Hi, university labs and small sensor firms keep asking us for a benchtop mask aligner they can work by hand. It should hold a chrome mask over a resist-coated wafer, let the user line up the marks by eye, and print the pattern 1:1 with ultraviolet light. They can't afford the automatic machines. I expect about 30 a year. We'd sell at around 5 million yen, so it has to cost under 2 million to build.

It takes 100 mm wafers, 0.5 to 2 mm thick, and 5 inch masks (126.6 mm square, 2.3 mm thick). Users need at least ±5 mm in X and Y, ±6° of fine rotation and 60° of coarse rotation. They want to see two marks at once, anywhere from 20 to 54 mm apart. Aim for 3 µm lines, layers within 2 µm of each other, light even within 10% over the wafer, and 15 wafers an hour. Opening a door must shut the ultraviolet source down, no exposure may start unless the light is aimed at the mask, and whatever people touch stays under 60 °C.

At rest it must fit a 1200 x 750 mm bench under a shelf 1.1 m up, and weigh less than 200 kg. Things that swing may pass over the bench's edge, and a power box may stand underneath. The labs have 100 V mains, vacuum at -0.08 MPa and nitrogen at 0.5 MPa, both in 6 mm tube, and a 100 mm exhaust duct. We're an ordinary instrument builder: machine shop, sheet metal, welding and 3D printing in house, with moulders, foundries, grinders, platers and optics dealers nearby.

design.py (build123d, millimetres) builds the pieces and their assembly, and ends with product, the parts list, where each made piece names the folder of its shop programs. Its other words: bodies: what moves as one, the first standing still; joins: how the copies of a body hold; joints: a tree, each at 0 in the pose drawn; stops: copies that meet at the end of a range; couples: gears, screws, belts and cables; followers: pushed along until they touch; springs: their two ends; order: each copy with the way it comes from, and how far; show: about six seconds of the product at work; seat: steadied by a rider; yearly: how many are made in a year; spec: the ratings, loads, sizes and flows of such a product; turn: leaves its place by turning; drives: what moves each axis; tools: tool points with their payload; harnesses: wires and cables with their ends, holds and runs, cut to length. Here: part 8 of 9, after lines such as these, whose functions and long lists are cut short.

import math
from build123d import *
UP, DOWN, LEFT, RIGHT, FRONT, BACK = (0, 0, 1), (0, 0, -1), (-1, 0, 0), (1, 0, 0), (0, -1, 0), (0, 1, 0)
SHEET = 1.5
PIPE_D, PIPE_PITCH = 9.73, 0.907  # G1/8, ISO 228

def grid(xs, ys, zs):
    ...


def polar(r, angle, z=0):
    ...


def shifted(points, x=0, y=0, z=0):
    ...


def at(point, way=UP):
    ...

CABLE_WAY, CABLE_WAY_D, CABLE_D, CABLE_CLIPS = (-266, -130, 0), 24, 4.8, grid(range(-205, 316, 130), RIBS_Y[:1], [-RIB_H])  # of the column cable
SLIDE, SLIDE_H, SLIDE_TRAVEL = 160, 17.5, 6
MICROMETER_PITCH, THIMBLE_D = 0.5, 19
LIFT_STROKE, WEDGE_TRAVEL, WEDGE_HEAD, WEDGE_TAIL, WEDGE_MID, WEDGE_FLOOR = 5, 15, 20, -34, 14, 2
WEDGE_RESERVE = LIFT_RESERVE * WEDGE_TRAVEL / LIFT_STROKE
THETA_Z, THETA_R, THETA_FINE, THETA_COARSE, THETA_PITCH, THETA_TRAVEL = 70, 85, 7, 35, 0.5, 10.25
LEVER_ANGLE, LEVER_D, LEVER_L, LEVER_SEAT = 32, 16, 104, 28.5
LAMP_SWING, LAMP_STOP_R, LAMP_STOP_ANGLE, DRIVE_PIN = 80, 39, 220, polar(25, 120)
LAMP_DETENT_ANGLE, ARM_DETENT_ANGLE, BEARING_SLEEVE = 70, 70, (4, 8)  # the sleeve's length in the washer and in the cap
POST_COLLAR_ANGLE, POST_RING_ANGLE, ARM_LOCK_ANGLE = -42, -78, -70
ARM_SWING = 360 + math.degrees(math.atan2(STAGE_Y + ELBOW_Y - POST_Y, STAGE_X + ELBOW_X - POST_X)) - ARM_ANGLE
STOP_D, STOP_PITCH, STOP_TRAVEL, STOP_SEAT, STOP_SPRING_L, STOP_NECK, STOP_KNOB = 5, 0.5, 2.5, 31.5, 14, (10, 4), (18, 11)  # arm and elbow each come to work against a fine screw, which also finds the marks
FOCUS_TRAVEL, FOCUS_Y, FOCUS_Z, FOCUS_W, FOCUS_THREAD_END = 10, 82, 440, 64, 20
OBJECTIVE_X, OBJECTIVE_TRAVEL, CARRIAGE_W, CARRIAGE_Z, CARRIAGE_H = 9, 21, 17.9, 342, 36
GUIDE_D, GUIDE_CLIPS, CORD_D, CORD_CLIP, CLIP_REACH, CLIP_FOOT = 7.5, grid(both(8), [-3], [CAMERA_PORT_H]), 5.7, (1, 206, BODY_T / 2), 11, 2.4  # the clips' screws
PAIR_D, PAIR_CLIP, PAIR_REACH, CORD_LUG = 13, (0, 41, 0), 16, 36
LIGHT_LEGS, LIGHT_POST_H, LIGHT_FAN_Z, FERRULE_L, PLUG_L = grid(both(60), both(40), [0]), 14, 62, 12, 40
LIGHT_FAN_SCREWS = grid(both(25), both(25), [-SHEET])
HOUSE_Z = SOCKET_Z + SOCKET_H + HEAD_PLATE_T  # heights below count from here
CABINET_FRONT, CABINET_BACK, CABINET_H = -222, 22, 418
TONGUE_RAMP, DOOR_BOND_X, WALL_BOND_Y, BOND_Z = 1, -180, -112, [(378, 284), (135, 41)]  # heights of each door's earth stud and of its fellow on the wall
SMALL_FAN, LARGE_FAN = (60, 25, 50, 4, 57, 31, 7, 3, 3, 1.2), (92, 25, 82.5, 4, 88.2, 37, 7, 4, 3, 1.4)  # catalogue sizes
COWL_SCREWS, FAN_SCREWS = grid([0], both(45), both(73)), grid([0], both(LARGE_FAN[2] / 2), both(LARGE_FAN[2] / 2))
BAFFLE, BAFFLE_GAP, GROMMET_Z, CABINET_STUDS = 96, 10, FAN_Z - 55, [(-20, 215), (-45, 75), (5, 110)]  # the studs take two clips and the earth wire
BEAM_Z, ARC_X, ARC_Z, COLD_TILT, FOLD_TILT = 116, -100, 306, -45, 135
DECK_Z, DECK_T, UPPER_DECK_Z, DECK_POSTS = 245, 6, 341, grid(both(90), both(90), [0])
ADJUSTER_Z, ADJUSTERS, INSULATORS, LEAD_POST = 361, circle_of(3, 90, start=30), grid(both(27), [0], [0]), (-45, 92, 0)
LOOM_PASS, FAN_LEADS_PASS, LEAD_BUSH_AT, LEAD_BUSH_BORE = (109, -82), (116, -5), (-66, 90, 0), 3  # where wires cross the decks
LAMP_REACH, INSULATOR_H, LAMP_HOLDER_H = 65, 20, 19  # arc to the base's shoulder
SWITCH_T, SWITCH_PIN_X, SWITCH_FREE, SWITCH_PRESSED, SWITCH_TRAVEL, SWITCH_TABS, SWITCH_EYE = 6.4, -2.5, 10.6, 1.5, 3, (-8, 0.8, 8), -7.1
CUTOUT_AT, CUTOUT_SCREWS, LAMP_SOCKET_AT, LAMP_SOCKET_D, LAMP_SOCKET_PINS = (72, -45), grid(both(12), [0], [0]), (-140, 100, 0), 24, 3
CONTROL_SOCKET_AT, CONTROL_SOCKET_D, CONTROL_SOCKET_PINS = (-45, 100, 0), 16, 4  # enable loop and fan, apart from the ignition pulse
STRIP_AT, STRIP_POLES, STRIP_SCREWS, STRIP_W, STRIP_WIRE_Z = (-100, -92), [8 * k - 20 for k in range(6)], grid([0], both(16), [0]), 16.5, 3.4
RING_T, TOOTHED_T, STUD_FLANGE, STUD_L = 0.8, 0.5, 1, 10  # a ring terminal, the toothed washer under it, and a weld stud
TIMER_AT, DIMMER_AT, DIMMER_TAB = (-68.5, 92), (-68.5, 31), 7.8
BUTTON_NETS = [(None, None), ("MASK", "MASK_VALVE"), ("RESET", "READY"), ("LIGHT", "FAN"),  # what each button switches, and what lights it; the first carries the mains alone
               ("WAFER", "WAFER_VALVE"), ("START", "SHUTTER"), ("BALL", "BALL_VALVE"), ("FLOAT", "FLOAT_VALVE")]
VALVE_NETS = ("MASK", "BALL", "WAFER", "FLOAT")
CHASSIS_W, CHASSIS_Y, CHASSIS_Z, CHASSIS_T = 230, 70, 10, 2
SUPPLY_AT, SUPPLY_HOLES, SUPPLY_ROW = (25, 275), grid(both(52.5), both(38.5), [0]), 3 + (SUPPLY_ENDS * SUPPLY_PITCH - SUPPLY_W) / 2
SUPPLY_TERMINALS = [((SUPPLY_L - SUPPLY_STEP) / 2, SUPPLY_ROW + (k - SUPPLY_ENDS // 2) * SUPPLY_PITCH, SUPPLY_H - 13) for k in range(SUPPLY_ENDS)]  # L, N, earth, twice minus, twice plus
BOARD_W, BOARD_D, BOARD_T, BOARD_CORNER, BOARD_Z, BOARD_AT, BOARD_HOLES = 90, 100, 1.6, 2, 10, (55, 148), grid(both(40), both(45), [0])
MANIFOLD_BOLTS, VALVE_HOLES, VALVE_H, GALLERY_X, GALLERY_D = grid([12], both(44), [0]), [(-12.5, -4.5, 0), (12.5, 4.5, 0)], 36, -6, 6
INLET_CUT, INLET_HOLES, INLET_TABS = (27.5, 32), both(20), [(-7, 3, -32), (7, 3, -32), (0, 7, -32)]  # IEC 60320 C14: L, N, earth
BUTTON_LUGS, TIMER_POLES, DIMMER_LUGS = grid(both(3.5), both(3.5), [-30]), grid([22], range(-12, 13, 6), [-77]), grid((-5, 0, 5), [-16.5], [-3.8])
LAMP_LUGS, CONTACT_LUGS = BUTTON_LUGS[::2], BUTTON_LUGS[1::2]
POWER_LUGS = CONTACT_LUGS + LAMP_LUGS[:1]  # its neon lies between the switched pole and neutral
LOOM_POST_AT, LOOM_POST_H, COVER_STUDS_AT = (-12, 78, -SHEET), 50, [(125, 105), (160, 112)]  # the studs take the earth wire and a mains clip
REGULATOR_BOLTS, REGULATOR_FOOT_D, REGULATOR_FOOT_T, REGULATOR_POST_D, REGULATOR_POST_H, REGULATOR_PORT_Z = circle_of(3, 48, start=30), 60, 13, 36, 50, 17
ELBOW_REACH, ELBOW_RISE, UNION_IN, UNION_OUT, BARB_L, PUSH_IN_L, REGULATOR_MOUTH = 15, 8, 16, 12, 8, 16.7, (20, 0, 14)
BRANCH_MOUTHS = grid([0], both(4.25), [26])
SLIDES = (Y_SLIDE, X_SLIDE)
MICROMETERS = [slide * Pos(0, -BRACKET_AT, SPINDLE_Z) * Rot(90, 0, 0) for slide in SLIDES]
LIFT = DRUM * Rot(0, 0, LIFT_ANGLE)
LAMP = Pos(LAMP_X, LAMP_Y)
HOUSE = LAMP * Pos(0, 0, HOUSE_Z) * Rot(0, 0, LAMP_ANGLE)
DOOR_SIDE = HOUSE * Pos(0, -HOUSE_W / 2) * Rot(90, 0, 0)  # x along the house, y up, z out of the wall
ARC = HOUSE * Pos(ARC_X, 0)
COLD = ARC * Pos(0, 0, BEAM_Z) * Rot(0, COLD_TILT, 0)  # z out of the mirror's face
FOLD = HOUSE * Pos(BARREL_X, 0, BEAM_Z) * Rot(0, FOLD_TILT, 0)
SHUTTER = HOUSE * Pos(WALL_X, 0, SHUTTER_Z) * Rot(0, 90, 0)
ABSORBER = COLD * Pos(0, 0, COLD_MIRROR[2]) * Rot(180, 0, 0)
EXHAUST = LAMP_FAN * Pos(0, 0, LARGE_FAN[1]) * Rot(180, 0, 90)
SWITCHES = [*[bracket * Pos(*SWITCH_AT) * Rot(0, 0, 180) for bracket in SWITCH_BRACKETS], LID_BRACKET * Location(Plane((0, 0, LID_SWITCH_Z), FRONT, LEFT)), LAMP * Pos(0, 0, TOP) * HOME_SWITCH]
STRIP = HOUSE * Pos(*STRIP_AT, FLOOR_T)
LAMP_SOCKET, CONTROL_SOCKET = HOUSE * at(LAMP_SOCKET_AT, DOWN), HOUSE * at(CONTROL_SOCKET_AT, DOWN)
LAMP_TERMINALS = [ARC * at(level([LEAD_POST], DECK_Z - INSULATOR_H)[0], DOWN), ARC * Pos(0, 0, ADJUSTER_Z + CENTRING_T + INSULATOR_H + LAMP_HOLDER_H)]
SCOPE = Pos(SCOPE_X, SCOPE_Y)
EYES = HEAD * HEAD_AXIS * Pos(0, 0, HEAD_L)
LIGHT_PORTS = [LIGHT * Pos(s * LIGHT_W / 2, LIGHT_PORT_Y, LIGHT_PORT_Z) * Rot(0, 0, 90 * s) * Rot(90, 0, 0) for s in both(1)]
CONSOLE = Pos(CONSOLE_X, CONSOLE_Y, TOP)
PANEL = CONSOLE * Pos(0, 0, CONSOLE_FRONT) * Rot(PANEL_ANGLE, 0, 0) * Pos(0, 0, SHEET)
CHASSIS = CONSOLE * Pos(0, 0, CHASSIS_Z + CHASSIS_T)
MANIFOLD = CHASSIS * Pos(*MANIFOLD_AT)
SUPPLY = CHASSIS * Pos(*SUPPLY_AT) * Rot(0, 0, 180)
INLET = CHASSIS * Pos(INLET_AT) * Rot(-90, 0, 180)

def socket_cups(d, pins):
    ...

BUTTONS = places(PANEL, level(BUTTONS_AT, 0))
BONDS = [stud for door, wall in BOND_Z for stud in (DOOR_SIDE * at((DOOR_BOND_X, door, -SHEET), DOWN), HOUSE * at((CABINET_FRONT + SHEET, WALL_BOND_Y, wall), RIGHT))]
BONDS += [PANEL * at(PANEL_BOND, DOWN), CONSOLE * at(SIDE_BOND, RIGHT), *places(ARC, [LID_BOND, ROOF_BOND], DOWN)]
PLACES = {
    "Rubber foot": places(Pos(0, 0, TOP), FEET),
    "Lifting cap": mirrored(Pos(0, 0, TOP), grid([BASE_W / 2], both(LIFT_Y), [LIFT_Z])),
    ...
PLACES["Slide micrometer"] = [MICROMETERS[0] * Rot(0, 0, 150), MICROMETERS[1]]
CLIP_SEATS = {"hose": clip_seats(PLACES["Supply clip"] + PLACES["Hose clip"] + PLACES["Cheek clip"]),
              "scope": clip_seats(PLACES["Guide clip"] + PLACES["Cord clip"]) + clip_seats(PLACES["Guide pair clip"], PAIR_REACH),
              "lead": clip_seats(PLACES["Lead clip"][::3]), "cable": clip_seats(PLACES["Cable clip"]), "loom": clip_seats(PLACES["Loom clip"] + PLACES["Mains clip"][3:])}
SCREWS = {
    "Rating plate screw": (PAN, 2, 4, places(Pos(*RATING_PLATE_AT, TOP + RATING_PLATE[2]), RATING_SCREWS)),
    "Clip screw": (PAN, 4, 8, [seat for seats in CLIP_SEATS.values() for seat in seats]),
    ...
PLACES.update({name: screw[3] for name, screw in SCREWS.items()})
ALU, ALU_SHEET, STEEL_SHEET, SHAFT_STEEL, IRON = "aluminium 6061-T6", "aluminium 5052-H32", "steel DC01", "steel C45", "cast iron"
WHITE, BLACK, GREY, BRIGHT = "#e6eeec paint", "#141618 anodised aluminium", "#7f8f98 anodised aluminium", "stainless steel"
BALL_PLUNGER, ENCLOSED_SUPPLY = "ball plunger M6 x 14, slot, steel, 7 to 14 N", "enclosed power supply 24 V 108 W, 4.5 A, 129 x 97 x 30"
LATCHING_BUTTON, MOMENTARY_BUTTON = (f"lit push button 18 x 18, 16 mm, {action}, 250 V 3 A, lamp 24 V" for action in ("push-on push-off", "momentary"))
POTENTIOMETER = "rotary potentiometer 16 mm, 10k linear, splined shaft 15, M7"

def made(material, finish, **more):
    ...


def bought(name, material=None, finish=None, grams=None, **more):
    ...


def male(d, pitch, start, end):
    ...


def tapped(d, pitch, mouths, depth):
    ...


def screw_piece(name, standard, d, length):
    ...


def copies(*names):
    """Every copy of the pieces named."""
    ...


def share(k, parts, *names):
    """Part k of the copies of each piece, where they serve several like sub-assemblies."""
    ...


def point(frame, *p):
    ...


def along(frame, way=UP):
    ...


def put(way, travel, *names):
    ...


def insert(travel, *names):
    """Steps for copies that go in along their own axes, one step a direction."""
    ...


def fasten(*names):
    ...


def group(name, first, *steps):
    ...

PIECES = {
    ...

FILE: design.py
    "Yellow button": bought(LATCHING_BUTTON, "PC", "#f6c814 plastic", 1),
    "Button nut": bought("ring nut M16x1", "brass", "nickel", 2, threads=tapped(16, 1, [(0, 0, 0)], (0, 0, 4))),
    "Button guard": bought("clip-on guard for 18 x 18 buttons, sprung lid", "PC", "#59626a plastic", 2),
    "Guard lid": bought("clip-on guard for 18 x 18 buttons, sprung lid", "PC", "clear", 0.8),
    "Dimmer": bought(POTENTIOMETER, "steel", "zinc steel", 6.5, threads=male(7, 0.75, 1, 7)),
    "Dimmer shaft": bought(POTENTIOMETER, "aluminium", "aluminium", 1.6),
    "Dimmer nut": bought(POTENTIOMETER, "brass", "nickel", 0.8, threads=tapped(7, 0.75, [(0, 0, 2)], (0, 0, 2.5))),
    "Dimmer knob": bought("fluted control knob 28 x 16 for a splined 6 mm shaft", "ABS", "#24272b plastic", 8),
    "Chassis standoff": bought("hexagon standoff M4x10, male and female", "brass", "nickel", 3, threads=male(4, 0.7, 0, -6) + tapped(4, 0.7, [(0, 0, CHASSIS_Z)], (0, 0, -8))),
    "Chassis": made("galvanised steel DX51D", "zinc steel"),
    "Power supply": bought(ENCLOSED_SUPPLY, "aluminium", "aluminium", 340, threads=tapped(3, 0.5, SUPPLY_HOLES, (0, 0, 2))),
    "Terminal cover": bought(ENCLOSED_SUPPLY, "PC", "clear", 2),
    "Mains clip": bought("nylon cable clip for 4 mm, one M4 screw", "PA6", "black plastic", 0.5),
    "Cable clip": bought("nylon cable clip for 4.8 mm, one M4 screw", "PA6", "black plastic", 0.6),
    "Loom post": bought("hexagon standoff M4x50, both ends tapped", "brass", "nickel", 16, threads=tapped(4, 0.7, grid([0], [0], (0, LOOM_POST_H - 12)), (0, 0, 12))),
    "Loom clip": bought("nylon cable clip for 7.5 mm, one M4 screw", "PA6", "black plastic", 0.7),
    "Board standoff": bought("hexagon standoff M3x10, male and female", "brass", "nickel", 2, threads=male(3, 0.5, 0, -6) + tapped(3, 0.5, [(0, 0, BOARD_Z)], (0, 0, -8))),
    "Control board": made("FR4", "green plastic"),
    "Manifold": made(ALU, "aluminium"),
    "Valve": bought("direct solenoid valve 3/2, 15 mm, for vacuum and up to 8 bar, 24 V 2.5 W, with gasket, port 3 M5", "PBT-GF30", "black plastic", 40, threads=tapped(5, 0.8, [(0, 0, VALVE_H)], (0, 0, -6))),
    "Valve fitting": bought("push-in pneumatic fitting M5, 4 mm tube, straight, 10 bar", "brass", "nickel", 5, threads=male(5, 0.8, 0, -4)),
    "Supply fitting": bought("push-in pneumatic fitting G1/8, 6 mm tube, straight, 10 bar", "brass", "nickel", 11, threads=male(PIPE_D, PIPE_PITCH, 0, -6)),
    "Outlet union": bought("bulkhead push-in union, 4 mm tube, M10x1", "brass", "nickel", 12, threads=male(10, 1, 0, -16)),
    "Union nut": bought("panel nut M10x1", "brass", "nickel", 2, threads=tapped(10, 1, [(0, 0, 0)], (0, 0, 3))),
    "Mains inlet": bought("IEC C14 inlet with fuse T3.15 A, screwed", "PA6", "black plastic", 20),
    "Regulator post": made(ALU, WHITE),
    "Regulator": bought("pressure regulator G1/8, 0.005 to 0.2 MPa, with gauge", "aluminium", "#a9aba2 paint", 190, threads=tapped(8, 1.25, [(0, 0, 0)], (0, 0, 9)) + tapped(PIPE_D, PIPE_PITCH, grid((-30, 21), [0], [REGULATOR_PORT_Z]), (9, 0, 0))),
    "Regulator knob": bought("pressure regulator G1/8, 0.005 to 0.2 MPa, with gauge", "acetal", "black plastic", 12),
    "Regulator elbow": bought("push-in elbow G1/8, 4 mm tube, compact", "PBT-GF30", "black plastic", 12, threads=male(PIPE_D, PIPE_PITCH, 0, -6)),
    **{name: screw_piece(name, *screw[:3]) for name, screw in SCREWS.items()},
}

SLIDE_TURNS, LIFT_TURNS, FOCUS_TURNS = SLIDE_TRAVEL / MICROMETER_PITCH * 360, WEDGE_TRAVEL / MICROMETER_PITCH * 360, FOCUS_TRAVEL * 360
THETA_TURNS, SPACING_TURNS = THETA_TRAVEL / THETA_PITCH * 360, round(OBJECTIVE_TRAVEL / 0.7 * 360)
CONTACT_TURNS, STOP_TURNS, ARM_ASIDE = WEDGE_RESERVE / MICROMETER_PITCH * 360, STOP_TRAVEL / STOP_PITCH * 360, ARM_SWING - 100  # between wafers the elbow stays locked, and the arm alone swings aside
SEPARATED, LAMP_AWAY = {"lift knob": -180}, {"lamp swing": -LAMP_SWING}  # the operator's order of work, which no catch enforces
DOOR_OUT, HOUSE_FRONT, HOUSE_BACK, LIFT_OUT, PANEL_OUT, PANEL_IN = along(DOOR_SIDE), along(HOUSE, LEFT), along(HOUSE, RIGHT), along(LIFT, RIGHT), along(PANEL), along(PANEL, DOWN)
DOOR_IN, DOOR_OPEN = along(DOOR_SIDE, DOWN), 155
CLIP_USES = [use for use, seats in CLIP_SEATS.items() for _ in seats]
CLIP_SCREWS = {use: [screw for screw, its in zip(copies("Clip screw"), CLIP_USES) if its == use] for use in CLIP_SEATS}
FLOOR_WIRING_PARTS = copies("Toothed washer")[4:7] + copies("Earth screw")[4:] + ["Cable clip-7", CLIP_SCREWS["cable"][6]]
BUTTON_BODIES = copies("Power switch", "Button body-1", "Momentary body-1", "Button body-2", "Button body-3", "Momentary body-2", "Button body-4", "Button body-5")
BUTTON_CAPS = copies("Power button", "White button-1", "Momentary button-1", "White button-2", "White button-3", "Momentary button-2", "Yellow button")
CLINCHED = {"Console wrap-1": copies("Clinch nut")[:6], "Hood near side-1": copies("Clinch nut")[6:10], "Cabinet back-1": copies("Clinch nut")[10:14], "Cabinet roof-1": copies("Clinch nut")[14:]}
BOND_PARTS = [[copies(name)[k] for name in ("Weld stud", "Toothed washer", "Stud nut")] for k in range(-len(BONDS), 0)]
CUTOUT_PARTS = ("Thermal cutout", "Cutout cap", "Cutout bracket", "Cutout tabs")
SWITCH_PARTS, INTERLOCKS = ("Door switch", "Switch plunger", "Switch terminals"), ("lower", "upper", "lid", "swing")


def saddle_screws(k):
    return share(k, 6, "Slide screw")


def table_screws(k):
    return share(k + 1, 3, "Slide screw")


def table_parts(k):
    return share(k, 2, "Moving guide", "Guide end screw", "Preload screw", "Spring post", "Slide stop pin", "Anvil pin") + table_screws(k)


def knob_parts(k):
    return share(k, 2, "Slide spindle", "Slide knob", "Spinner knob", "Spinner screw") + [f"Micrometer screw-{k + 4}"]


def guide_steps(k):
    return [group(f"guide {k + 1}", share(k, 4, "Fixed guide", "Moving guide"), *fasten(share(k, 4, "Guide end screw"))), put(UP, 200, f"@guide {k + 1}")]


def slide_steps(k, table, bracket):
    mine, out = lambda *names: share(k, 2, *names), along(MICROMETERS[k])
    return [put(UP, 200, mine("Saddle")), *fasten(saddle_screws(k)),
            *guide_steps(2 * k), *guide_steps(2 * k + 1), *fasten(mine("Guide screw")),
            group(table, table, put(DOWN, 15, mine("Spring post", "Slide stop pin")), put(out, 12, mine("Anvil pin")), *fasten(mine("Preload screw"))), put(UP, 200, "@" + table), *fasten(table_screws(k)),
            *insert(80, mine("Slide spring")), put(along(SLIDES[k], BACK), 30, mine("Spring keeper")), *fasten(mine("Spring keeper screw")),
            put(out, 60, bracket), *fasten(mine("Bracket screw")), put(out, 60, mine("Slide micrometer", "Slide spindle")), *insert(14, f"Micrometer screw-{k + 1}"),
            put(out, 30, mine("Slide knob")), *insert(22, f"Micrometer screw-{k + 4}"), put(out, 20, mine("Spinner knob")), *fasten(mine("Spinner screw"))]


def mirror_steps(k, stand, mirror, frame, *first):
    return [group(stand, stand, *first, put(along(frame), 10, mirror), put(along(frame), 10, share(k, 3, "Glass clip")), *fasten(share(k, 3, "Glass clip screw"))), put(UP, 250, "@" + stand), *fasten(share(k, 2, "Stand screw"))]


def switch_steps(k, way):
    return [put(way, 10, share(k, 4, *SWITCH_PARTS)), *fasten(share(k, 4, "Switch screw"))]


def door_switch_steps(k, travel):
    return [group(f"switch {k + 1}", share(k, 2, "Switch bracket"), *switch_steps(k, UP)), put(UP, travel, f"@switch {k + 1}"), *fasten(share(k, 2, "Switch bracket screw"))]


def latch_steps(*numbers):
    return [step for n in numbers for step in (put(DOOR_OUT, 20, f"Latch body-{n}", f"Latch knob-{n}"), *fasten(share(n - 1, 3, "Latch screw")))]


def tongue_steps(*numbers):
    """Through the cabinet's open underside."""
    return [{"put": [f"{name}-{n}"], "path": [[20 * v for v in DOOR_IN], [0, 0, -CABINET_H]]} for n in numbers for name in ("Latch tongue", "Tongue screw")]


def hinge_steps(k):
    return [*[put(DOOR_OUT, 10, f"Hinge fixed leaf-{n}", f"Hinge moving leaf-{n}") for n in (2 * k + 1, 2 * k + 2)], *fasten(share(k, 4, "Leaf screw"), share(k + 2, 4, "Leaf screw")),
            *[{"put": [copy], "path": [[30 * v for v in DOOR_IN], [0, 0, -CABINET_H]]} for copy in share(k, 2, "Hinge lock nut") + BOND_PARTS[2 * k][1:]]]


STAGE_ORDER = [
    group("foot", "Foot plate", *insert(12, share(0, 2, "Frame dowel"))), put(UP, 50, "@foot"), *fasten("Foot bolt"),
    *[group(f"cheek {k + 1}", share(k, 2, "Cheek"), *insert(12, share(k + 2, 4, "Frame dowel"))) for k in range(2)],
    group("bed", "Bed plate", put(UP, 20, "@cheek 1"), put(UP, 20, "@cheek 2"), *fasten(share(0, 2, "Stage bolt"))), put(UP, 50, "@bed"), *fasten(share(1, 2, "Stage bolt")),
    *slide_steps(0, "Y table", "Y bracket"), *slide_steps(1, "X table", "X bracket"),
    put(UP, 200, "Drum"), *fasten("Drum bolt"), put(UP, 130, "Wedge way"), put(UP, 130, "Wedge"), put(along(LIFT, LEFT), 50, "Wedge spring"),
    group("contact stop", "Spring plug", put(LIFT_OUT, 40, "Plug lock nut")), put(along(LIFT, LEFT), 40, "@contact stop"),
    put(UP, 30, "Lift block"), *fasten("Lift block screw"), put(LIFT_OUT, 100, "Lift micrometer", "Lift spindle"), *fasten("Micrometer screw-3"),
    put(LIFT_OUT, 30, "Lift knob"), *fasten("Micrometer screw-6"), put(LIFT_OUT, 10, "Lift knob cap"),
    group("tappet", "Lift tappet", put(DOWN, 12, "Follower ball"), put(UP, 25, "Lift spring")),
    group("shaft", "Lift shaft", put(DOWN, 40, "@tappet"), *insert(32, "Cross pin-1"), put(UP, 12, "Seat seal")),
    group("rotor", "Rotor", *insert(30, "Ball guide"), put(DOWN, 20, "Rotor bearing inner ring", "Rotor bearing outer ring"), put(DOWN, 10, "Inner clamp ring"), *fasten(copies("Clamp ring screw")[12:]),
          put(DOWN, 100, "@shaft"), put(BACK, 30, "Key pin"), put(RIGHT, 30, "Detent sleeve-3", "Detent ball-3")),
    put(UP, 130, "@rotor"), put(UP, 90, "Outer clamp ring"), *fasten(copies("Clamp ring screw")[:6]),
    put(FRONT, 70, "Theta arm"), put(FRONT, 50, "Theta plate"), *fasten("Theta plate screw"),
    group("tangent screw", "Theta lug-1", put(LEFT, 15, "Theta nut"), put(LEFT, 45, "Theta screw"), put(along(at((0, 0, 0), LEFT), LEFT), 10, "Retaining clip-1")), put(FRONT, 40, "@tangent screw"), *fasten(share(0, 2, "Lug screw")),
    group("plunger", "Theta lug-2", put(RIGHT, 15, "Plunger tube"), put(LEFT, 75, "Plunger spring"), put(LEFT, 35, "Theta plunger")), put(FRONT, 40, "@plunger"), *fasten(share(1, 2, "Lug screw")),
    *insert(6, "Hose elbow-1"),
    put(UP, 30, "Ball seat"), put(UP, 30, "Wave washer-1"), put(UP, 35, "Seat screw"), put(FRONT, 20, "Theta lever"), put(FRONT, 10, "Theta ball knob"),
    group("hose block", "Hose block", *insert(5, "Hose barb-2", "Hose barb-3")), put(UP, 30, "@hose block"), *fasten("Hose block screw"),
    group("chuck", "Chuck", *insert(8, "Wafer pin"), put(DOWN, 15, "Levelling ball"), *insert(10, "Chuck seal"), *fasten("Chuck screw"), *insert(5, "Hose barb-1")), put(UP, 40, "@chuck"), put(UP, 10, "Wafer"),
    put(UP, 20, "Left rail", "Right rail"), *fasten("Rail bolt"), put(BACK, 30, "Holder buffer"), *insert(6, "Hose elbow-3"),
    group("holder", "Mask holder", *fasten("Passage plug", "Rest screw"), *insert(18, "Adjuster nut-1", "Hose elbow-2", "Holder pin-2", "Holder pin-4"), put(DOWN, 10, "Mask"), put(DOWN, 5, copies("Small washer")[:2]), put(DOWN, 5, "Mask clip"), *fasten("Mask clip screw")),
    put(UP, 30, "@holder"), *insert(30, "Holder pin-1", "Holder pin-3"),
    put(LEFT, 15, "Hinge clamp"), *fasten("Hinge clamp screw"), put(UP, 12, "Hinge thumb screw"), put(BACK, 10, "Hose post"), *fasten("Hose post screw"),
]
CHASSIS_ORDER = [
    group("manifold", "Manifold", put(UP, 10, "Valve"), *fasten("Valve screw"), *insert(6, "Valve fitting", "Supply fitting", "Hose elbow-4")),
    group("chassis", "Chassis", put(UP, 20, "@manifold"), *fasten(copies("Console screw")[4:]), put(UP, 40, "Power supply", "Terminal cover"), *insert(5, copies("Small washer")[2:]), *fasten("Supply screw"),
          put(BACK, 35, "Mains inlet"), *fasten(copies("Board screw")[4:]), *insert(20, "Outlet union", "Union nut", "Round socket-2"), *fasten(share(1, 2, "Socket flange screw")),
          *insert(8, copies("Mains clip")[:2], "Cable clip-1", copies("Toothed washer")[:4]), *fasten(copies("Chassis screw")[4:], CLIP_SCREWS["cable"][0], copies("Earth screw")[:4]),
          put(UP, 10, "Board standoff"), put(UP, 20, "Control board"), *fasten(copies("Board screw")[:4])),
    put(UP, 10, "Chassis standoff"), put(UP, 30, "@chassis"), *fasten(copies("Chassis screw")[:4]), *insert(8, "Hose clip", "Supply clip", "Cheek clip", copies("Cable clip")[1:-1]),
    *fasten(CLIP_SCREWS["cable"][1:-1], CLIP_SCREWS["hose"]),
]
CONSOLE_ORDER = [
    group("console side", "Console side-2", *insert(5, "Weld stud-4", "Weld stud-5")),
    group("console left side", "Console side-1", *insert(12, BOND_PARTS[5])),
    group("console", "Console wrap", *insert(5, CLINCHED["Console wrap-1"]), put(LEFT, 15, "@console left side"), put(RIGHT, 15, "@console side")),
    put(UP, 100, "@console"), *fasten(copies("Console screw")[:4]), *[{"put": [copy], "path": [[-60, 0, 0], [0, -150, 0]]} for copy in ("Toothed washer-9", "Stud nut-4")],
    *[{"put": [copy], "path": [[-60, 0, 0], [0, -180, 60]]} for copy in ("Mains clip-3", "Stud nut-5")],
    group("panel", "Control panel", *insert(5, "Weld stud-6", "Weld stud-7"), *insert(12, BOND_PARTS[4]), put(PANEL_IN, 12, "Loom post"), put(PANEL_OUT, 80, "Timer", "Timer display"), put(PANEL_IN, 80, "Timer clip"),
          *[put(PANEL_OUT, 35, body, cap) for body, cap in zip(BUTTON_BODIES, BUTTON_CAPS)], put(PANEL_IN, 35, "Button nut"),
          *[put(PANEL_OUT, 12, share(k, 2, "Button guard", "Guard lid")) for k in range(2)],
          put(PANEL_IN, 20, "Dimmer", "Dimmer shaft"), put(PANEL_OUT, 16, "Dimmer nut"), put(PANEL_OUT, 16, "Dimmer knob"), *insert(8, "Loom clip", "Mains clip-4"), *fasten(CLIP_SCREWS["loom"])),
    put(PANEL_OUT, 90, "@panel"), *fasten("Panel screw"), *insert(12, "Round plug-2"),
    put(UP, 20, "Regulator post"), *fasten("Regulator bolt"), put(UP, 15, "Regulator", "Regulator knob"), *insert(8, "Regulator elbow"),
]
SCOPE_ORDER = [
    put(UP, 20, "Scope pedestal"), *insert(5, share(1, 2, "Pedestal washer", "Spring washer")), *fasten(share(1, 2, "Pedestal bolt")), put(UP, 160, "Scope column"), *insert(18, "Column set screw"),
    put(UP, 200, "Safety collar"), *fasten("Safety collar screw"), put(UP, 180, "Thrust collar"), *fasten("Thrust collar screw"), put(UP, 150, "Needle thrust bearing"),
    group("arm", "Scope arm", put(DOWN, 45, "Column bush-3", "Elbow bush-1"), put(UP, 45, "Column bush-4", "Elbow bush-2"), put(DOWN, 15, "Thrust race"),
          *insert(15, "Arm stop pin-2", "Stop spring-1"), *insert(50, "Stop screw-1")), put(UP, 150, "@arm"),
    *insert(20, "Lock pad-2"), put(polar(1, ARM_LOCK_ANGLE), 15, "Arm lock knob"), put(polar(1, ARM_DETENT_ANGLE), 18, "Detent sleeve-2", "Detent ball-2"),
    group("stop ring", "Stop ring", put(DOWN, 15, "Arm stop pin-1")), put(UP, 50, "@stop ring"), *fasten("Stop ring screw"),
    *[group(f"carriage {k + 1}", share(k, 2, "Objective carriage"), put(UP, 20, share(k, 2, "Beam splitter")), put(UP, 5, share(k, 2, "Carriage prism"))) for k in range(2)],
    group("bridge", "Prism bridge", put(FRONT, 10, "Relay lens holder"), *fasten(copies("Optics screw")[:4]), put(UP, 12, "Relay lens"), put(FRONT, 10, "Prism lug"), *fasten(copies("Optics screw")[4:]),
          *[put(FRONT, 20, prism) for prism in copies("Relay prism", "Field prism", "Port splitter")]),
    group("camera port", "Camera port", put(DOWN, 20, "Rhomboid prism"), put(UP, 22, "Camera lens")),
    group("head", "Head seat", put(FRONT, 8, "Head lens"), put(FRONT, 20, "Binocular head", "Binocular face"), *fasten("Face screw", "Head screw")),
    group("roof", "Scope roof", put(FRONT, 30, "@head"), *fasten(copies("Body screw")[16:])),
    group("illuminator back", "Illuminator back", put(FRONT, 10, "Illuminator fan case", "Illuminator fan rotor"), *fasten("Light fan screw"),
          *[{"put": [nut], "path": [[0, -8, 0], [x, 0, z]]} for nut, (x, z, _) in zip(share(0, 2, "Fan nut"), LIGHT_FAN_SCREWS)]),
    *[group(f"port {k + 1}", share(k, 2, "Light port"), put(along(port, DOWN), 12, share(k, 2, "Condenser lens")), put(along(port, DOWN), 5, share(k, 2, "Yellow filter"))) for k, port in enumerate(LIGHT_PORTS)],
    group("illuminator", "Illuminator case", put(FRONT, 60, "Bulb holder"), *fasten("Bulb holder screw"), {"put": ["Halogen bulb-1"], "path": [[0, 0, 14], [0, -60, 0]]},
          put(LEFT, 22, "@port 1"), put(RIGHT, 22, "@port 2"), *insert(16, "Round socket-1"), *fasten(share(0, 2, "Socket flange screw")),
          put(BACK, 40, "@illuminator back"), *fasten(share(1, 2, "Illuminator screw")), put(FRONT, 10, "Illuminator front"), *fasten(share(0, 2, "Illuminator screw")),
          *insert(10, "Guide pair clip"), *fasten(CLIP_SCREWS["scope"][3])),
    group("yoke", "Yoke", *insert(15, "Stop spring-2"), *insert(50, "Stop screw-2")),
    group("microscope", "Scope back", put(BACK, 10, "Dovetail"), *fasten("Dovetail screw"), put(UP, 130, "Focus block"), put(UP, 130, "Gib"), *insert(12, "Gib screw", "Adjuster nut-2", "Adjuster nut-3"),
          put(BACK, 40, "Focus nut"), put(UP, 30, "Focus washer"), put(UP, 150, "Focus screw"), put(LEFT, 10, "Retaining clip-2"), put(BACK, 25, "@yoke"), *fasten("Focus bolt"),
          put(LEFT, 10, "Scope left side"), *fasten(copies("Body screw")[:2]), put(RIGHT, 10, "Guide rod"), put(RIGHT, 110, "@carriage 1"), put(RIGHT, 110, "@carriage 2"),
          put(RIGHT, 10, "Scope right side"), *fasten(copies("Body screw")[2:4]), put(UP, 150, "@bridge"), *fasten(copies("Body screw")[4:8]),
          put(DOWN, 15, "Scope floor"), *fasten(copies("Body screw")[8:12]), *insert(5, "Spacing washer"), *insert(90, "Spacing screw"), put(DOWN, 10, "Screw keeper"), *fasten("Keeper screw"), put(DOWN, 20, "Left objective", "Right objective"),
          put(FRONT, 10, "Scope front cover"), *fasten(copies("Cover screw")[:6]), put(FRONT, 10, "Relay thumb screw"), put(FRONT, 15, "Fibre port"),
          put(LEFT, 5, "Side cover-1"), put(RIGHT, 5, "Side cover-2"), *fasten(copies("Cover screw")[6:]),
          put(UP, 60, "@roof"), *fasten(copies("Body screw")[12:16]), put(UP, 30, "@camera port"), *fasten("Camera port screw"), put(UP, 10, "Camera port cap"),
          *[put(along(EYES), 25, share(k, 2, "Eyepiece", "Eye lens")) for k in range(2)],
          put(UP, 10, "Illuminator post"), put(UP, 70, "Illuminator damper"), put(UP, 75, "Focus knob"), *fasten("Focus knob screw"), put(BACK, 50, "Wave washer-2")),
    put(UP, 5, "Elbow washer"), put(FRONT, 150, "@microscope"), put(UP, 130, "Elbow pin"), *insert(20, "Elbow set screw"), put(UP, 60, "Elbow stop pin"), put(DOWN, 20, "Elbow lock knob"), put(UP, 45, "@illuminator"),
    *insert(22, "Fibre ferrule"), *insert(8, "Ferrule screw"), *insert(12, "Round plug-1"), *insert(10, "Guide clip", "Cord clip"), *fasten(CLIP_SCREWS["scope"][:3]),
]
LAMP_ORDER = [
    group("cap", "Bearing cap", put(DOWN, 12, "Lamp stop pin"), put(UP, 10, "Drive pin"), put(DOWN, 22, "Bearing sleeve")),
    group("swivel", "Lamp pedestal", put(DOWN, 50, "Column bush-1"), put(UP, 50, "Column bush-2"), put(UP, 150, "Lamp column"), put(DOWN, 20, "Column circlip"), *insert(10, "Cross pin-2"), *switch_steps(3, DOWN),
          put(UP, 360, "Thrust bearing housing washer", "Thrust bearing balls", "Thrust bearing shaft washer"), put(UP, 360, "@cap"), put(UP, 330, "Lever collar"), *fasten("Lever collar screw"),
          put(UP, 35, "Detent sleeve-1", "Detent ball-1")),
    put(UP, 20, "@swivel"), *insert(5, share(0, 2, "Pedestal washer", "Spring washer")), *fasten(share(0, 2, "Pedestal bolt")),
    put(polar(1, LEVER_ANGLE), 12, "Swing lever"), put(polar(1, LEVER_ANGLE), 16, "Lever ball knob"), *insert(35, "Lock pad-1"), put(RIGHT, 25, "Lamp lock knob"),
    put(UP, 140, "Column socket"), *insert(28, "Socket set screw"), put(UP, 10, "Head plate"), *fasten(share(0, 2, "Head plate bolt")),
    group("shutter", "Shutter hub", put(HOUSE_BACK, 5, "Shutter blade")),
    group("integrator", "Integrator cell", *insert(5, "Stop plate-2"), *fasten(share(1, 2, "Stop plate screw")), put(HOUSE_BACK, 35, "Integrator"), put(HOUSE_BACK, 35, "Cell pad"), *fasten("Cell set screw"),
          *insert(5, "Stop plate-1"), *fasten(share(0, 2, "Stop plate screw"))),
    group("wall", "Integrator wall", *insert(12, "Buffer pin", "Shutter buffer"), put(HOUSE_FRONT, 15, "@integrator"), *insert(14, "Integrator screw"), put(HOUSE_FRONT, 25, "Solenoid case", "Solenoid shaft"), *fasten("Solenoid screw"),
          put(HOUSE_BACK, 15, "@shutter"), *fasten("Shutter set screw")),
    group("lens cell", "Lens cell", put(UP, 20, "Collimator lens"), put(UP, 15, "Lens pad"), put(UP, 15, "Lens ring"), *fasten(copies("Clamp ring screw")[6:12])),
    group("floor", "House floor", put(DOWN, 10, "Barrel spigot"), *fasten(copies("Floor screw")[:4]), put(UP, 10, "@wall"), *fasten(copies("Floor screw")[4:]), put(DOWN, 25, "Barrel"), *fasten("Barrel screw"), put(DOWN, 32, "@lens cell"), *fasten("Cell lock screw")),
    put(UP, 250, "@floor"), *fasten(share(1, 2, "Head plate bolt")), put(UP, 10, "Terminal strip"), *fasten("Strip screw"), put(DOWN, 16, "Lamp socket"), put(DOWN, 16, "Control socket"),
    *insert(10, "Lead clip-1", "Lead clip-4", CLIP_SCREWS["lead"]), *insert(10, FLOOR_WIRING_PARTS),
    *mirror_steps(0, "Cold mirror stand", "Cold mirror", COLD, put(along(ABSORBER), 10, "Heat absorber"), *fasten("Absorber screw")), *mirror_steps(1, "Fold mirror stand", "Fold mirror", FOLD),
    put(UP, 12, "Lower post"), group("duct", "Air duct", put(DOOR_IN, 10, "Duct face")),
    group("reflector", "Reflector deck", put(DOWN, 5, "Insulator-3"), *fasten("Lead post screw", "Lamp terminal screw-1"), put(UP, 10, "Reflector"), put(UP, 10, share(2, 3, "Glass clip")), *fasten(share(2, 3, "Glass clip screw")),
          put(UP, 90, "Deck seal"), *insert(12, "Lead bush-1"), put(DOWN, 10, "@duct"), *fasten(share(0, 3, "Deck fitting screw"))),
    put(UP, 30, "@reflector"), put(UP, 20, "Upper post"), *door_switch_steps(0, 90), *door_switch_steps(1, 60),
    put(UP, 10, "Lamp deck"), *fasten("Deck screw"), *insert(12, "Lead bush-2"), put(UP, 10, *CUTOUT_PARTS), *fasten(share(1, 3, "Deck fitting screw")), put(UP, 10, "Centring spring"),
    group("centring plate", "Centring plate", put(UP, 5, "Insulator-1", "Insulator-2"), *fasten(share(0, 2, "Insulator screw"))), put(UP, 20, "@centring plate"), *insert(28, "Centring screw"),
    group("lid switch", "Lid switch bracket", *switch_steps(2, HOUSE_FRONT)), put(UP, 30, "@lid switch"), *fasten(share(2, 3, "Deck fitting screw")),
    group("cowl", "Fan cowl", put(DOOR_OUT, 10, "Cowl side-1"), put(DOOR_IN, 10, "Cowl side-2"), put(HOUSE_BACK, 10, "Exhaust collar")),
    group("upper door", "Upper door", put(DOOR_IN, 5, "Door striker-2", BOND_PARTS[0][0]), *latch_steps(1)),
    group("lower door", "Lower door", put(DOOR_IN, 5, "Door striker-1", BOND_PARTS[2][0]), put(DOOR_IN, 5, "Vent mesh"), put(DOOR_IN, 5, "Vent baffle"), put(DOOR_IN, 25, "Baffle lid"), *latch_steps(2, 3)),
    group("cabinet back", "Cabinet back", *insert(5, copies("Weld stud")[:3], CLINCHED["Cabinet back-1"])),
    group("cabinet roof", "Cabinet roof", *insert(5, CLINCHED["Cabinet roof-1"]), *insert(12, BOND_PARTS[7])),
    group("cabinet", "Cabinet front", *insert(12, BOND_PARTS[1], BOND_PARTS[3]), put(DOOR_IN, 20, "Door jamb"), put(DOOR_IN, 20, "@cabinet back"), put(UP, 10, "@cabinet roof"),
          put(HOUSE_BACK, 10, "Grommet"), *insert(12, "Lead clip-2", "Lead clip-3", "Toothed washer-8", copies("Stud nut")[:3]),
          put(HOUSE_BACK, 10, "Lamp fan case", "Lamp fan rotor"), {"put": copies("Baffle spacer"), "path": [[30 * v for v in HOUSE_FRONT], [0, 0, -CABINET_H]]}, put(HOUSE_FRONT, 10, "Fan baffle"), *fasten("Lamp fan screw"),
          *[{"put": [nut], "path": [[10 * v for v in HOUSE_BACK], [0, 0, z]]} for nut, (_, _, z) in zip(share(1, 2, "Fan nut"), FAN_SCREWS)],
          put(HOUSE_BACK, 45, "@cowl"), *fasten(share(1, 3, "House screw")),
          put(DOOR_OUT, 30, "@upper door"), *hinge_steps(0), *tongue_steps(1), put(DOOR_OUT, 30, "@lower door"), *hinge_steps(1), *tongue_steps(2, 3)),
    put(UP, 430, "@cabinet"), *fasten(copies("Skirt screw")[:6]),
    group("hood side", "Hood near side", *insert(5, CLINCHED["Hood near side-1"])),
    group("hood", "Hood skin", put(DOOR_OUT, 10, "@hood side"), put(DOOR_IN, 10, "Hood far side"), put(HOUSE_BACK, 10, "Hood seal")), put(HOUSE_FRONT, 270, "@hood"), *fasten(copies("Skirt screw")[6:]),
    put(DOOR_OUT, 10, "Hood hatch"), *fasten(share(0, 3, "House screw")),
    group("lamp", "Lamp holder", put(DOWN, 30, "Mercury lamp"), put(DOWN, 12, "Lamp nut"), *fasten("Lamp terminal screw-2")),
    put(UP, 205, "@lamp"), *insert(45, share(1, 2, "Insulator screw")),
    group("lid", "Roof lid", put(DOWN, 5, "Door striker-3"), *insert(12, BOND_PARTS[6])), put(UP, 15, "@lid"), *fasten(share(2, 3, "House screw")),
]


def mouth(copy, by, way, *p, **more):
    """The end of a line, on one of the repeated fittings."""
    name, _, k = copy.rpartition("-")
    place = PLACES[name][int(k) - 1]
    return {"on": copy, "by": by, "at": point(place, *p), "out": along(place, way), **more}


def elbow_mouth(k):
    return mouth(f"Hose elbow-{k}", "fitting", RIGHT, ELBOW_REACH, 0, ELBOW_RISE)


def union_mouth(k, name="Deck union"):
    return mouth(f"{name}-{k}", "fitting", UP, 0, 0, UNION_OUT)


def union_tail(k, name="Deck union"):
    return mouth(f"{name}-{k}", "fitting", DOWN, 0, 0, -UNION_IN)


def manifold_mouth(k, name="Valve fitting"):
    return mouth(f"{name}-{k}", "fitting", UP, 0, 0, PUSH_IN_L)


def regulator_mouth(k):
    return mouth(f"Regulator elbow-{k}", "fitting", RIGHT, *REGULATOR_MOUTH)


def barb_mouth(k):
    return mouth(f"Hose barb-{k}", "fitting", UP, 0, 0, BARB_L)


def branch_mouth(k):
    return mouth("Hose branch-1", "fitting", UP, *BRANCH_MOUTHS[k - 1])


def ferrule_mouth(k):
    return mouth(f"Fibre ferrule-{k}", "mould", UP, 0, 0, FERRULE_L)


def plug_mouth(k):
    return mouth(f"Round socket-{k}", "M17 4", UP, 0, 0, PLUG_L, drawn=f"Round plug-{k}")


def inside(end):
    return [round(p - way, 3) for p, way in zip(end["at"], end["out"])]


def flow(of, bar, start, end, bore=2):
    return {"of": of, "bar": bar, "in": start, "out": end, "bore": bore}


def through(frame, *points):
    return [point(frame, *p) for p in points]


def hold(frame, p, way, **more):
    return {"at": point(frame, *p), "along": along(frame, way), **more}


def clip_hold(name, k, d):
    return hold(PLACES[name][k - 1], (0, 0, d / 2 + 1.2), RIGHT, by=f"{name}-{k}")


def hose(name, colour, start, end, way, holds=None, size="4x2.5", **more):
    return {"name": name, "ends": {"a": start, "b": end}, "holds": holds or {}, "runs": [["a", *way, "b"]],
            "cables": [{"kind": f"{colour} PU hose {size}", "d": int(size[0]), "from": "a", "to": "b"}], **more}


def terminal(copy, by, frame, points, out, **more):
    """The ends of single wires; their pins count from 1."""
    middle = [sum(v) / len(points) for v in zip(*points)]
    pins = {"pins": {str(k + 1): point(frame, *p) for k, p in enumerate(points)}} if len(points) > 1 else {}
    return {"on": copy, "by": by, "at": point(frame, *middle), "out": along(frame, out), **pins, **more}


def ring_end(copy, frame, z, out):
    return {"on": copy, "by": "ring M4", "at": point(frame, 0, 0, z), "out": out, "row": along(frame)}


def earth_end(k, out):
    """The ring on a toothed washer; the last two washers lie on studs."""
    screws = len(PLACES["Earth screw"])
    return ring_end(f"Earth screw-{k}" if k <= screws else f"Weld stud-{k - screws + 2}", PLACES["Toothed washer"][k - 1], TOOTHED_T, out)


def bond_end(k, out):
    return ring_end(BOND_PARTS[k - 1][0], BONDS[k - 1], STUD_FLANGE + TOOTHED_T, out)


def header(ref, **more):
    return {"board": "Control board-1", "ref": ref, **more}


def supply_end(*poles):
    return terminal("Power supply-1", "fork", SUPPLY, [SUPPLY_TERMINALS[k] for k in poles], RIGHT, row=UP)

def strip_end(side, poles):
    return terminal("Terminal strip-1", "ferrule", STRIP, grid([side * STRIP_W / 2], poles, [STRIP_WIRE_Z]), (side, 0, 0))


def button_end(k, lugs):
    return terminal(BUTTON_BODIES[k - 1], "solder", BUTTONS[k - 1], lugs, DOWN)


def socket_end(k):
    return terminal(f"Round socket-{k}", "solder", PLACES["Round socket"][k - 1], socket_cups(16, 4), DOWN)


def lamp_socket_end(*pins):
    return terminal("Lamp socket-1", "solder", LAMP_SOCKET, [socket_cups(LAMP_SOCKET_D, LAMP_SOCKET_PINS)[pin - 1] for pin in pins], DOWN)


def control_socket_end(*pins):
    return terminal("Control socket-1", "solder", CONTROL_SOCKET, [socket_cups(CONTROL_SOCKET_D, CONTROL_SOCKET_PINS)[pin - 1] for pin in pins], DOWN)


def switch_end(k, out=UP):
    points = {UP: (SWITCH_EYE, 4.8), DOWN: (SWITCH_EYE, 1.6), FRONT: (-9.3, SWITCH_T / 2)}
    return terminal(f"Switch terminals-{k}", "solder", SWITCHES[k - 1], [(x, *points[out]) for x in SWITCH_TABS[:2]], out)


def post_tie(k, angle, z):
    return hold(ARC * Pos(DECK_POSTS[k - 1]), polar(7.7, angle, z), UP, tie=f"Lower post-{k}")


def dressed(*via, **more):
    return {"via": list(via), "dressed": True, **more}


def pin_to_pin(cores, size, start="a", end="b", skip=0):
    return [[net, f"{start}.{k + 1 + skip}", f"{end}.{k + 1}", f"{size} {colour}", *amps] for k, (net, colour, *amps) in enumerate(cores)]


def cable(kind, start, end, cores):
    return {"kind": kind, "d": CORD_D, "from": start, "to": end, "cores": [[net, str(k + 1), str(k + 1), *more] for k, (net, *more) in enumerate(cores)]}


def leads(name, after, start, end, way, size, cores, holds=None, **run):
    return {"name": name, "after": after, "ends": {"a": start, "b": end}, "holds": holds or {}, "runs": [dressed("a", *way, "b", **run)], "wires": pin_to_pin(cores, size)}


def button_wires():
    """24 V loops from lamp to lamp and from contact to contact; the other side of each has its own pin."""
    lamps, contacts = ["board.2", *[f"button {k}.1" for k in BUTTON_CHAIN]], ["board.1", *[f"button {k}.3" for k in BUTTON_CHAIN]]
    return ([["+24VF", a, b, "AWG24 red", 0.08] for chain in (lamps, contacts) for a, b in zip(chain, chain[1:])]
            + [[lit, f"board.{2 * k + 2}", f"button {k}.2", "AWG24 blue", 0.01] for k, (_, lit) in enumerate(BUTTON_NETS, 1) if lit]
            + [[net, f"board.{2 * k + 1}", f"button {k}.4", "AWG24 white", 0.01] for k, (net, _) in enumerate(BUTTON_NETS, 1) if net])


def light_guide_runs(side, near, far, loop, drop):
    """From a side port round the illuminator's back, beside its twin, and on over the roof to the objective."""
    way = lambda *points: through(SCOPE, *[(side * x, y, z) for x, y, z in points])
    return [{"via": via, "cover": f"sleeve {across - 1}"} for across, via in (
        (GUIDE_D, [f"{near} port", 85, *way((122, 155, 601)), f"{near} fork"]),
        (PAIR_D, [f"{near} fork", 107, *way((60, 194, 572)), "middle"]),  # both guides in one sheath
        (GUIDE_D, [f"{far} fork", loop, *way((-122, 120, 606), (-122, 70, 584), (-85, 15, 552)), f"{near} clip", drop, *way((70, -22, 540), (102, -55, 485), (76, -82, 417), (30, -95, 374)), f"{near} objective"]))]


def light_guide_fork(side):
    return hold(SCOPE, (side * 102, 183, 585), (side * 0.93, -0.3, 0.21))


# Supplies
#   100 V 1.2 A   fused inlet, power button, 24 V supply                      mains loom
#   24 V 3.3 A    supply to the board; F1 guards the bulb, F2 all else        supply leads, J1
#   40 V 6.3 A    lamp supply, which stands apart, to the lamp socket
#   24 V 0.40 A   the same supply, for the fan, with a run-on after the lamp
# Loads and inputs
#   mercury lamp, 250 W          lamp socket 1 and 2                          anode feed, anode lead, cathode lead
#   earth                        inlet and lamp socket 3                      a lead to each cover and door, the lid and the panel
#   lamp supply's enable relay   24 V, switches of doors and lid, cutout      J7, column cable, interlock loom, control socket 1 and 2
#   shutter solenoid, 0.33 A     timer's relay and the swing switch           J7, column cable, shutter leads
#   lamp fan, 0.40 A             control socket 3 and 4                       fan feed, lamp fan leads
#   halogen bulb, 2.1 A          dimmer stage                                 J6, outlet leads, illuminator cable and leads
#   illuminator fan, 0.08 A      transistor, from the light button            the same way
#   four valves, 0.1 A each      transistors, from their buttons              J5, valve loom
#   buttons, timer, dimmer       inputs of the board                          J2 button loom, J3 timer leads, J4 dimmer leads
EARTH = [("PE", "green-yellow")]
LIGHT_CORES = [("BULB+", "red", 2.1), ("BULB-", "black", 2.1), ("+24VF", "white", 0.08), ("FAN", "blue", 0.08)]
HOUSE_CORES = [("+24VF", "brown", 0.33), ("SOLENOID", "grey", 0.33), ("+24VF", "red", 0.02), ("GND", "black", 0.02)]
LAMP_FAN_CORES = [("COOL+", "red", 0.4), ("COOL-", "blue", 0.4)]
IGNITION_CABLE = "1.5 mm2 silicone 10 kV"  # UL 3239, for the 3 kV pulse that strikes the lamp
LOOM_BRANCHES = {8: {3: 38}, 28: {4: 38}, 48: {5: 38, 2: 42}, 68: {8: 38, 6: 44, 7: 44}}  # where wires leave the loom: for which buttons, and how long
BUTTON_CHAIN = [k for branch in LOOM_BRANCHES.values() for k in branch]
LOOM_Y, LOOM_Z = LOOM_POST_AT[1] - CLIP_REACH, -SHEET - STUD_FLANGE - LOOM_POST_H - GUIDE_D / 2 - 1.2
TO_ANODE = along(ARC, Vector(LEAD_POST).normalized() * -1)
CONSOLE_WIRING = [
    {"name": "Mains loom", "after": "Chassis screw-6",
     "ends": {"inlet": terminal("Mains inlet-1", "spade 4.8", INLET, shifted(INLET_TABS[:2], z=6), DOWN), "supply": supply_end(0, 1), "switch": button_end(1, POWER_LUGS)},
     "holds": {"fork": hold(CHASSIS, (-58, 336, 16), (-0.3, 0.2, -0.93)), **{f"clip {k}": clip_hold("Mains clip", k, 4) for k in (1, 2, 3, 4)}},
     "runs": [dressed("inlet", 33, "fork"), dressed("supply", 52, *through(CHASSIS, (-60, 314, 26), (-60, 328, 32)), "fork", cover="sleeve"),
              dressed("fork", 46, *through(CHASSIS, (-48, 347, 5)), "clip 1", 245, *through(CHASSIS, (80, 346, 5), (106, 320, 5)), "clip 2", cover="sleeve"),
              dressed("clip 2", 120, *through(CHASSIS, (108, 192, 4), (118, 172, 40), (119, 168, 76)), "clip 3", cover="sleeve"), {"via": ["clip 3", 110, *through(CHASSIS, (108, 128, 122), (98, 106, 104)), "clip 4"], "cover": "sleeve"},
              {"via": ["clip 4", 68, "switch"], "cover": "sleeve"}],
     "wires": [["L", "inlet.1", "switch.1", "0.5 mm2 brown", 1.2], ["L1", "switch.2", "supply.1", "0.5 mm2 brown", 1.2], ["N", "inlet.2", "supply.2", "0.5 mm2 blue", 1.2],
               ["N", "supply.2", "switch.3", "0.5 mm2 blue", 0.01]]},
    leads("Inlet earth", "Earth screw-4", terminal("Mains inlet-1", "spade 4.8", INLET, shifted(INLET_TABS[2:], z=6), DOWN), earth_end(1, FRONT),
          [95, *through(CHASSIS, (-58, 342, 46), (-82, 322, 28), (-90, 324, 6))], "0.75 mm2", EARTH),
    leads("Supply earth", "Earth screw-4", supply_end(2), earth_end(2, RIGHT), [46], "0.75 mm2", EARTH),
    leads("Cover earth", "Stud nut-4", earth_end(4, FRONT), earth_end(9, DOWN), [100, *through(CHASSIS, (109, 112, 8), (113, 104, 40))], "0.75 mm2", EARTH),
    leads("Panel earth", "@panel", bond_end(5, along(PANEL, FRONT)), bond_end(6, DOWN), [135, *through(CONSOLE, (-98, 16, 70), (-104, 32, 42), (-117, 60, 42))], "0.75 mm2", EARTH, dressed=False),
    leads("Supply leads", "Board screw-4", supply_end(5, 4), header("J1"), [165, *through(CHASSIS, (-58, 262, 24), (-48, 220, 44), (15, 194, 48))], "AWG18", [("+24V", "red", 3.3), ("GND", "black", 3.3)], cover="twisted"),
    leads("Outlet leads", "Board screw-4", header("J6"), socket_end(2), [205, *through(CHASSIS, (72, 204, 48), (68, 250, 42), (62, 335, 38))], "AWG20", LIGHT_CORES, cover="sleeve"),
    {"name": "Valve loom", "after": "Board screw-4",
     "ends": {"board": header("J5"), **{net: terminal(f"Valve-{k + 1}", "lead", PLACES["Valve"][k], [(9, 0, 30)], RIGHT) for k, net in enumerate(VALVE_NETS)}},
     "holds": {"fork": hold(MANIFOLD, (52, 0, 50), RIGHT)},
     "runs": [["fork", 40, "board"], *[[net, length, "fork"] for net, length in zip(VALVE_NETS, (55, 50, 50, 55))]],
     "wires": [wire for k, net in enumerate(VALVE_NETS) for wire in pin_to_pin([("+24VF", "red", 0.1), (net + "_VALVE", "black", 0.1)], "AWG24", "board", net, 2 * k)]},
    {"name": "Button loom", "after": CLIP_SCREWS["loom"][0],
     "ends": {"board": header("J2", after="@panel"), **{f"button {k}": button_end(k, LAMP_LUGS + CONTACT_LUGS) for k in BUTTON_CHAIN}},
     "holds": {"clip": clip_hold("Loom clip", 1, GUIDE_D), **{f"fork {x}": hold(PANEL, (x, LOOM_Y, LOOM_Z), RIGHT) for x in LOOM_BRANCHES}},
     "runs": [{"via": ["board", 195, *through(CHASSIS, (52, 100, 44), (10, 70, 38), (-30, 62, 42), (-42, 78, 58)), "clip"], "cover": "ties"}, ["clip", *[step for x in LOOM_BRANCHES for step in (20, f"fork {x}")]],
              *[dressed(f"fork {x}", length, f"button {k}") for x, branch in LOOM_BRANCHES.items() for k, length in branch.items()]],
     "wires": button_wires()},
    leads("Timer leads", CLIP_SCREWS["loom"][0], header("J3", after="@panel"), terminal("Timer-1", "ferrule", PANEL * Pos(*TIMER_AT), TIMER_POLES, RIGHT), [150, *through(CHASSIS, (30, 122, 52), (10, 140, 78), (-20, 122, 72))], "AWG24",
          [("+24VF", "red", 0.05), ("GND", "black", 0.05), ("START", "white"), ("RESET", "yellow"), ("TIMED", "blue")], cover="ties", dressed=False),
    leads("Dimmer leads", CLIP_SCREWS["loom"][0], header("J4", after="@panel"), terminal("Dimmer-1", "solder", PANEL * Pos(*DIMMER_AT, -SHEET), DIMMER_LUGS, DOWN),
          [200, *through(CHASSIS, (42, 88, 34), (20, 40, 26), (-45, 38, 32))], "AWG24", [("DIM", "black"), ("WIPER", "white"), ("BRIGHT", "red")], cover="twisted", dressed=False),
]
HOUSE_WIRING = [
    {"name": "Column cable", "after": CLIP_SCREWS["cable"][6],
     "ends": {"board": header("J7"), "chassis": earth_end(3, RIGHT), "strip": strip_end(1, STRIP_POLES[:4]), "floor": earth_end(5, DOOR_IN), "switch": switch_end(4, DOWN)},
     "holds": {**{f"clip {k}": clip_hold("Cable clip", k, CABLE_D) for k in range(1, 8)},
               **{name: hold(PLACES["Cable clip"][k - 1], (-14, 0, CABLE_D / 2 + 1.2), LEFT) for name, k in (("foot", 1), ("fork", 6), ("head", 7))}},
     "runs": [dressed("board", 68, *through(CHASSIS, (74, 94, 34), (52, 88, 18)), "foot"), dressed("chassis", 31, "foot"),
              {"via": ["foot", 14, "clip 1", 146, [-268, -110, 68], [-264, -130, 50], [-245, -126, 20], "clip 2", 131, "clip 3", 131, "clip 4", 131, "clip 5", 132, "clip 6", 14, "fork",
                       771, [385, -88, 12], *through(LAMP, (-10, -10, 22), (0, 0, 60), (0, 0, 300), (0, 0, HOUSE_Z - 10)), *through(HOUSE, (-8, -9, 24), (-26, -31, 22)), "clip 7", 14, "head"], "cover": "grey sleeve"},
              dressed("fork", 88, [355, -96, 15], [380, -76, 24], "switch"), dressed("head", 44, "strip"), dressed("head", 33, "floor")],
     "wires": [[net, start, end, f"0.34 mm2 flex {colour}", *amps] for (net, colour, *amps), start, end in (
         (HOUSE_CORES[0], "board.1", "strip.1"), (("SHUTTER", "white", 0.33), "board.2", "switch.1"), (HOUSE_CORES[1], "switch.2", "strip.2"),
         (HOUSE_CORES[2], "board.3", "strip.3"), (HOUSE_CORES[3], "board.4", "strip.4"), (EARTH[0], "chassis.1", "floor.1"))]},
    leads("Shutter leads", CLIP_SCREWS["lead"][0], terminal("Solenoid case-1", "lead", SHUTTER, [(0, -17, -13)], FRONT), strip_end(-1, STRIP_POLES[:2]),
          [180, *through(HOUSE, (-258, -60, 45), (-252, -100, 17), (-228, -108, 15)), "clip", 54], "AWG24 PTFE", HOUSE_CORES[:2], {"clip": clip_hold("Lead clip", 1, 3)}),
    leads("Lamp fan leads", "Fan nut-8", terminal("Lamp fan case-1", "lead", EXHAUST, [(0, -LARGE_FAN[0] / 2, LARGE_FAN[9] / 2)], FRONT), {**strip_end(1, STRIP_POLES[4:]), "after": "@cabinet"},
          [100, *through(HOUSE, (40, 0, GROMMET_Z), (CABINET_BACK, 0, GROMMET_Z), (12, -2, GROMMET_Z - 6)), point(ARC, *FAN_LEADS_PASS, DECK_Z + DECK_T), "clip 2", 143, "clip 3", 152, *through(HOUSE, (8, -50, 48), (-20, -66, 56), (-52, -76, 48), (-68, -76, 24))],
          "AWG24 PTFE", LAMP_FAN_CORES, {f"clip {k}": clip_hold("Lead clip", k, 3) for k in (2, 3)}),
    leads("Fan feed", CLIP_SCREWS["lead"][1], strip_end(-1, STRIP_POLES[3:]), control_socket_end(2, 3, 4), [99, *through(HOUSE, (-132, -70, 16), (-120, -42, 15)), "clip", 138, *through(HOUSE, (-70, 48, 22), (-52, 84, 48))],
          "AWG24 PTFE", HOUSE_CORES[3:] + LAMP_FAN_CORES, {"clip": clip_hold("Lead clip", 4, 3)}),
    leads("Cabinet earth", "Stud nut-3", earth_end(8, DOWN), {**earth_end(6, DOOR_IN), "after": "@cabinet"}, [150, *through(HOUSE, (14, 0, 56), (13, -70, 22))], "1.5 mm2", EARTH),
    *[leads(f"{name} door earth", BOND_PARTS[2 * k][2], bond_end(2 * k + 1, DOWN), bond_end(2 * k + 2, UP), [125, *through(HOUSE, (-192, -113, sum(BOND_Z[k]) / 2 - 5))], "1.5 mm2 silicone", EARTH, dressed=False)
      for k, name in enumerate(("Upper", "Lower"))],
    leads("Lid earth", "@lid", bond_end(7, along(ARC, polar(1, 300))), bond_end(8, DOOR_OUT), [145, *through(ARC, (-32, -58, 402), (-50, -78, 385), (-85, -62, 392))], "1.5 mm2 silicone", EARTH, dressed=False),
    leads("Socket earth", "Earth screw-7", lamp_socket_end(3), earth_end(7, DOOR_OUT), [78, *through(HOUSE, (-134, 86, 42), (-114, 74, 24))], "1.5 mm2 silicone", EARTH),
    leads("Anode feed", "@reflector", lamp_socket_end(2), ring_end("Lamp terminal screw-1", LAMP_TERMINALS[0], 0, HOUSE_BACK), [222, *through(HOUSE, (-130, 104, 120), (-114, 95, 205))], IGNITION_CABLE, [("LAMP+", "red", 6.3)]),
    leads("Anode lead", "@lamp", ring_end("Lamp terminal screw-1", LAMP_TERMINALS[0], RING_T, TO_ANODE), ring_end("Mercury lamp-1", ARC * at((0, 0, ARC_Z - LAMP_REACH), DOWN), 0, [-v for v in TO_ANODE]),
          [84], "1.5 mm2 PTFE 10 kV", [("LAMP+", "white", 6.3)]),
    leads("Cathode lead", "@lamp", lamp_socket_end(1), ring_end("Lamp holder-1", LAMP_TERMINALS[1], 0, DOOR_IN), [235, "bush 1", 96, "bush 2", 154, *through(HOUSE, (-158, 88, 385), (-125, 74, 402), (-103, 45, 404))],
          IGNITION_CABLE, [("LAMP-", "black", 6.3)], {f"bush {k + 1}": hold(bush, (0, 0, -DECK_T / 2), UP, by=f"Lead bush-{k + 1}") for k, bush in enumerate(PLACES["Lead bush"])}),
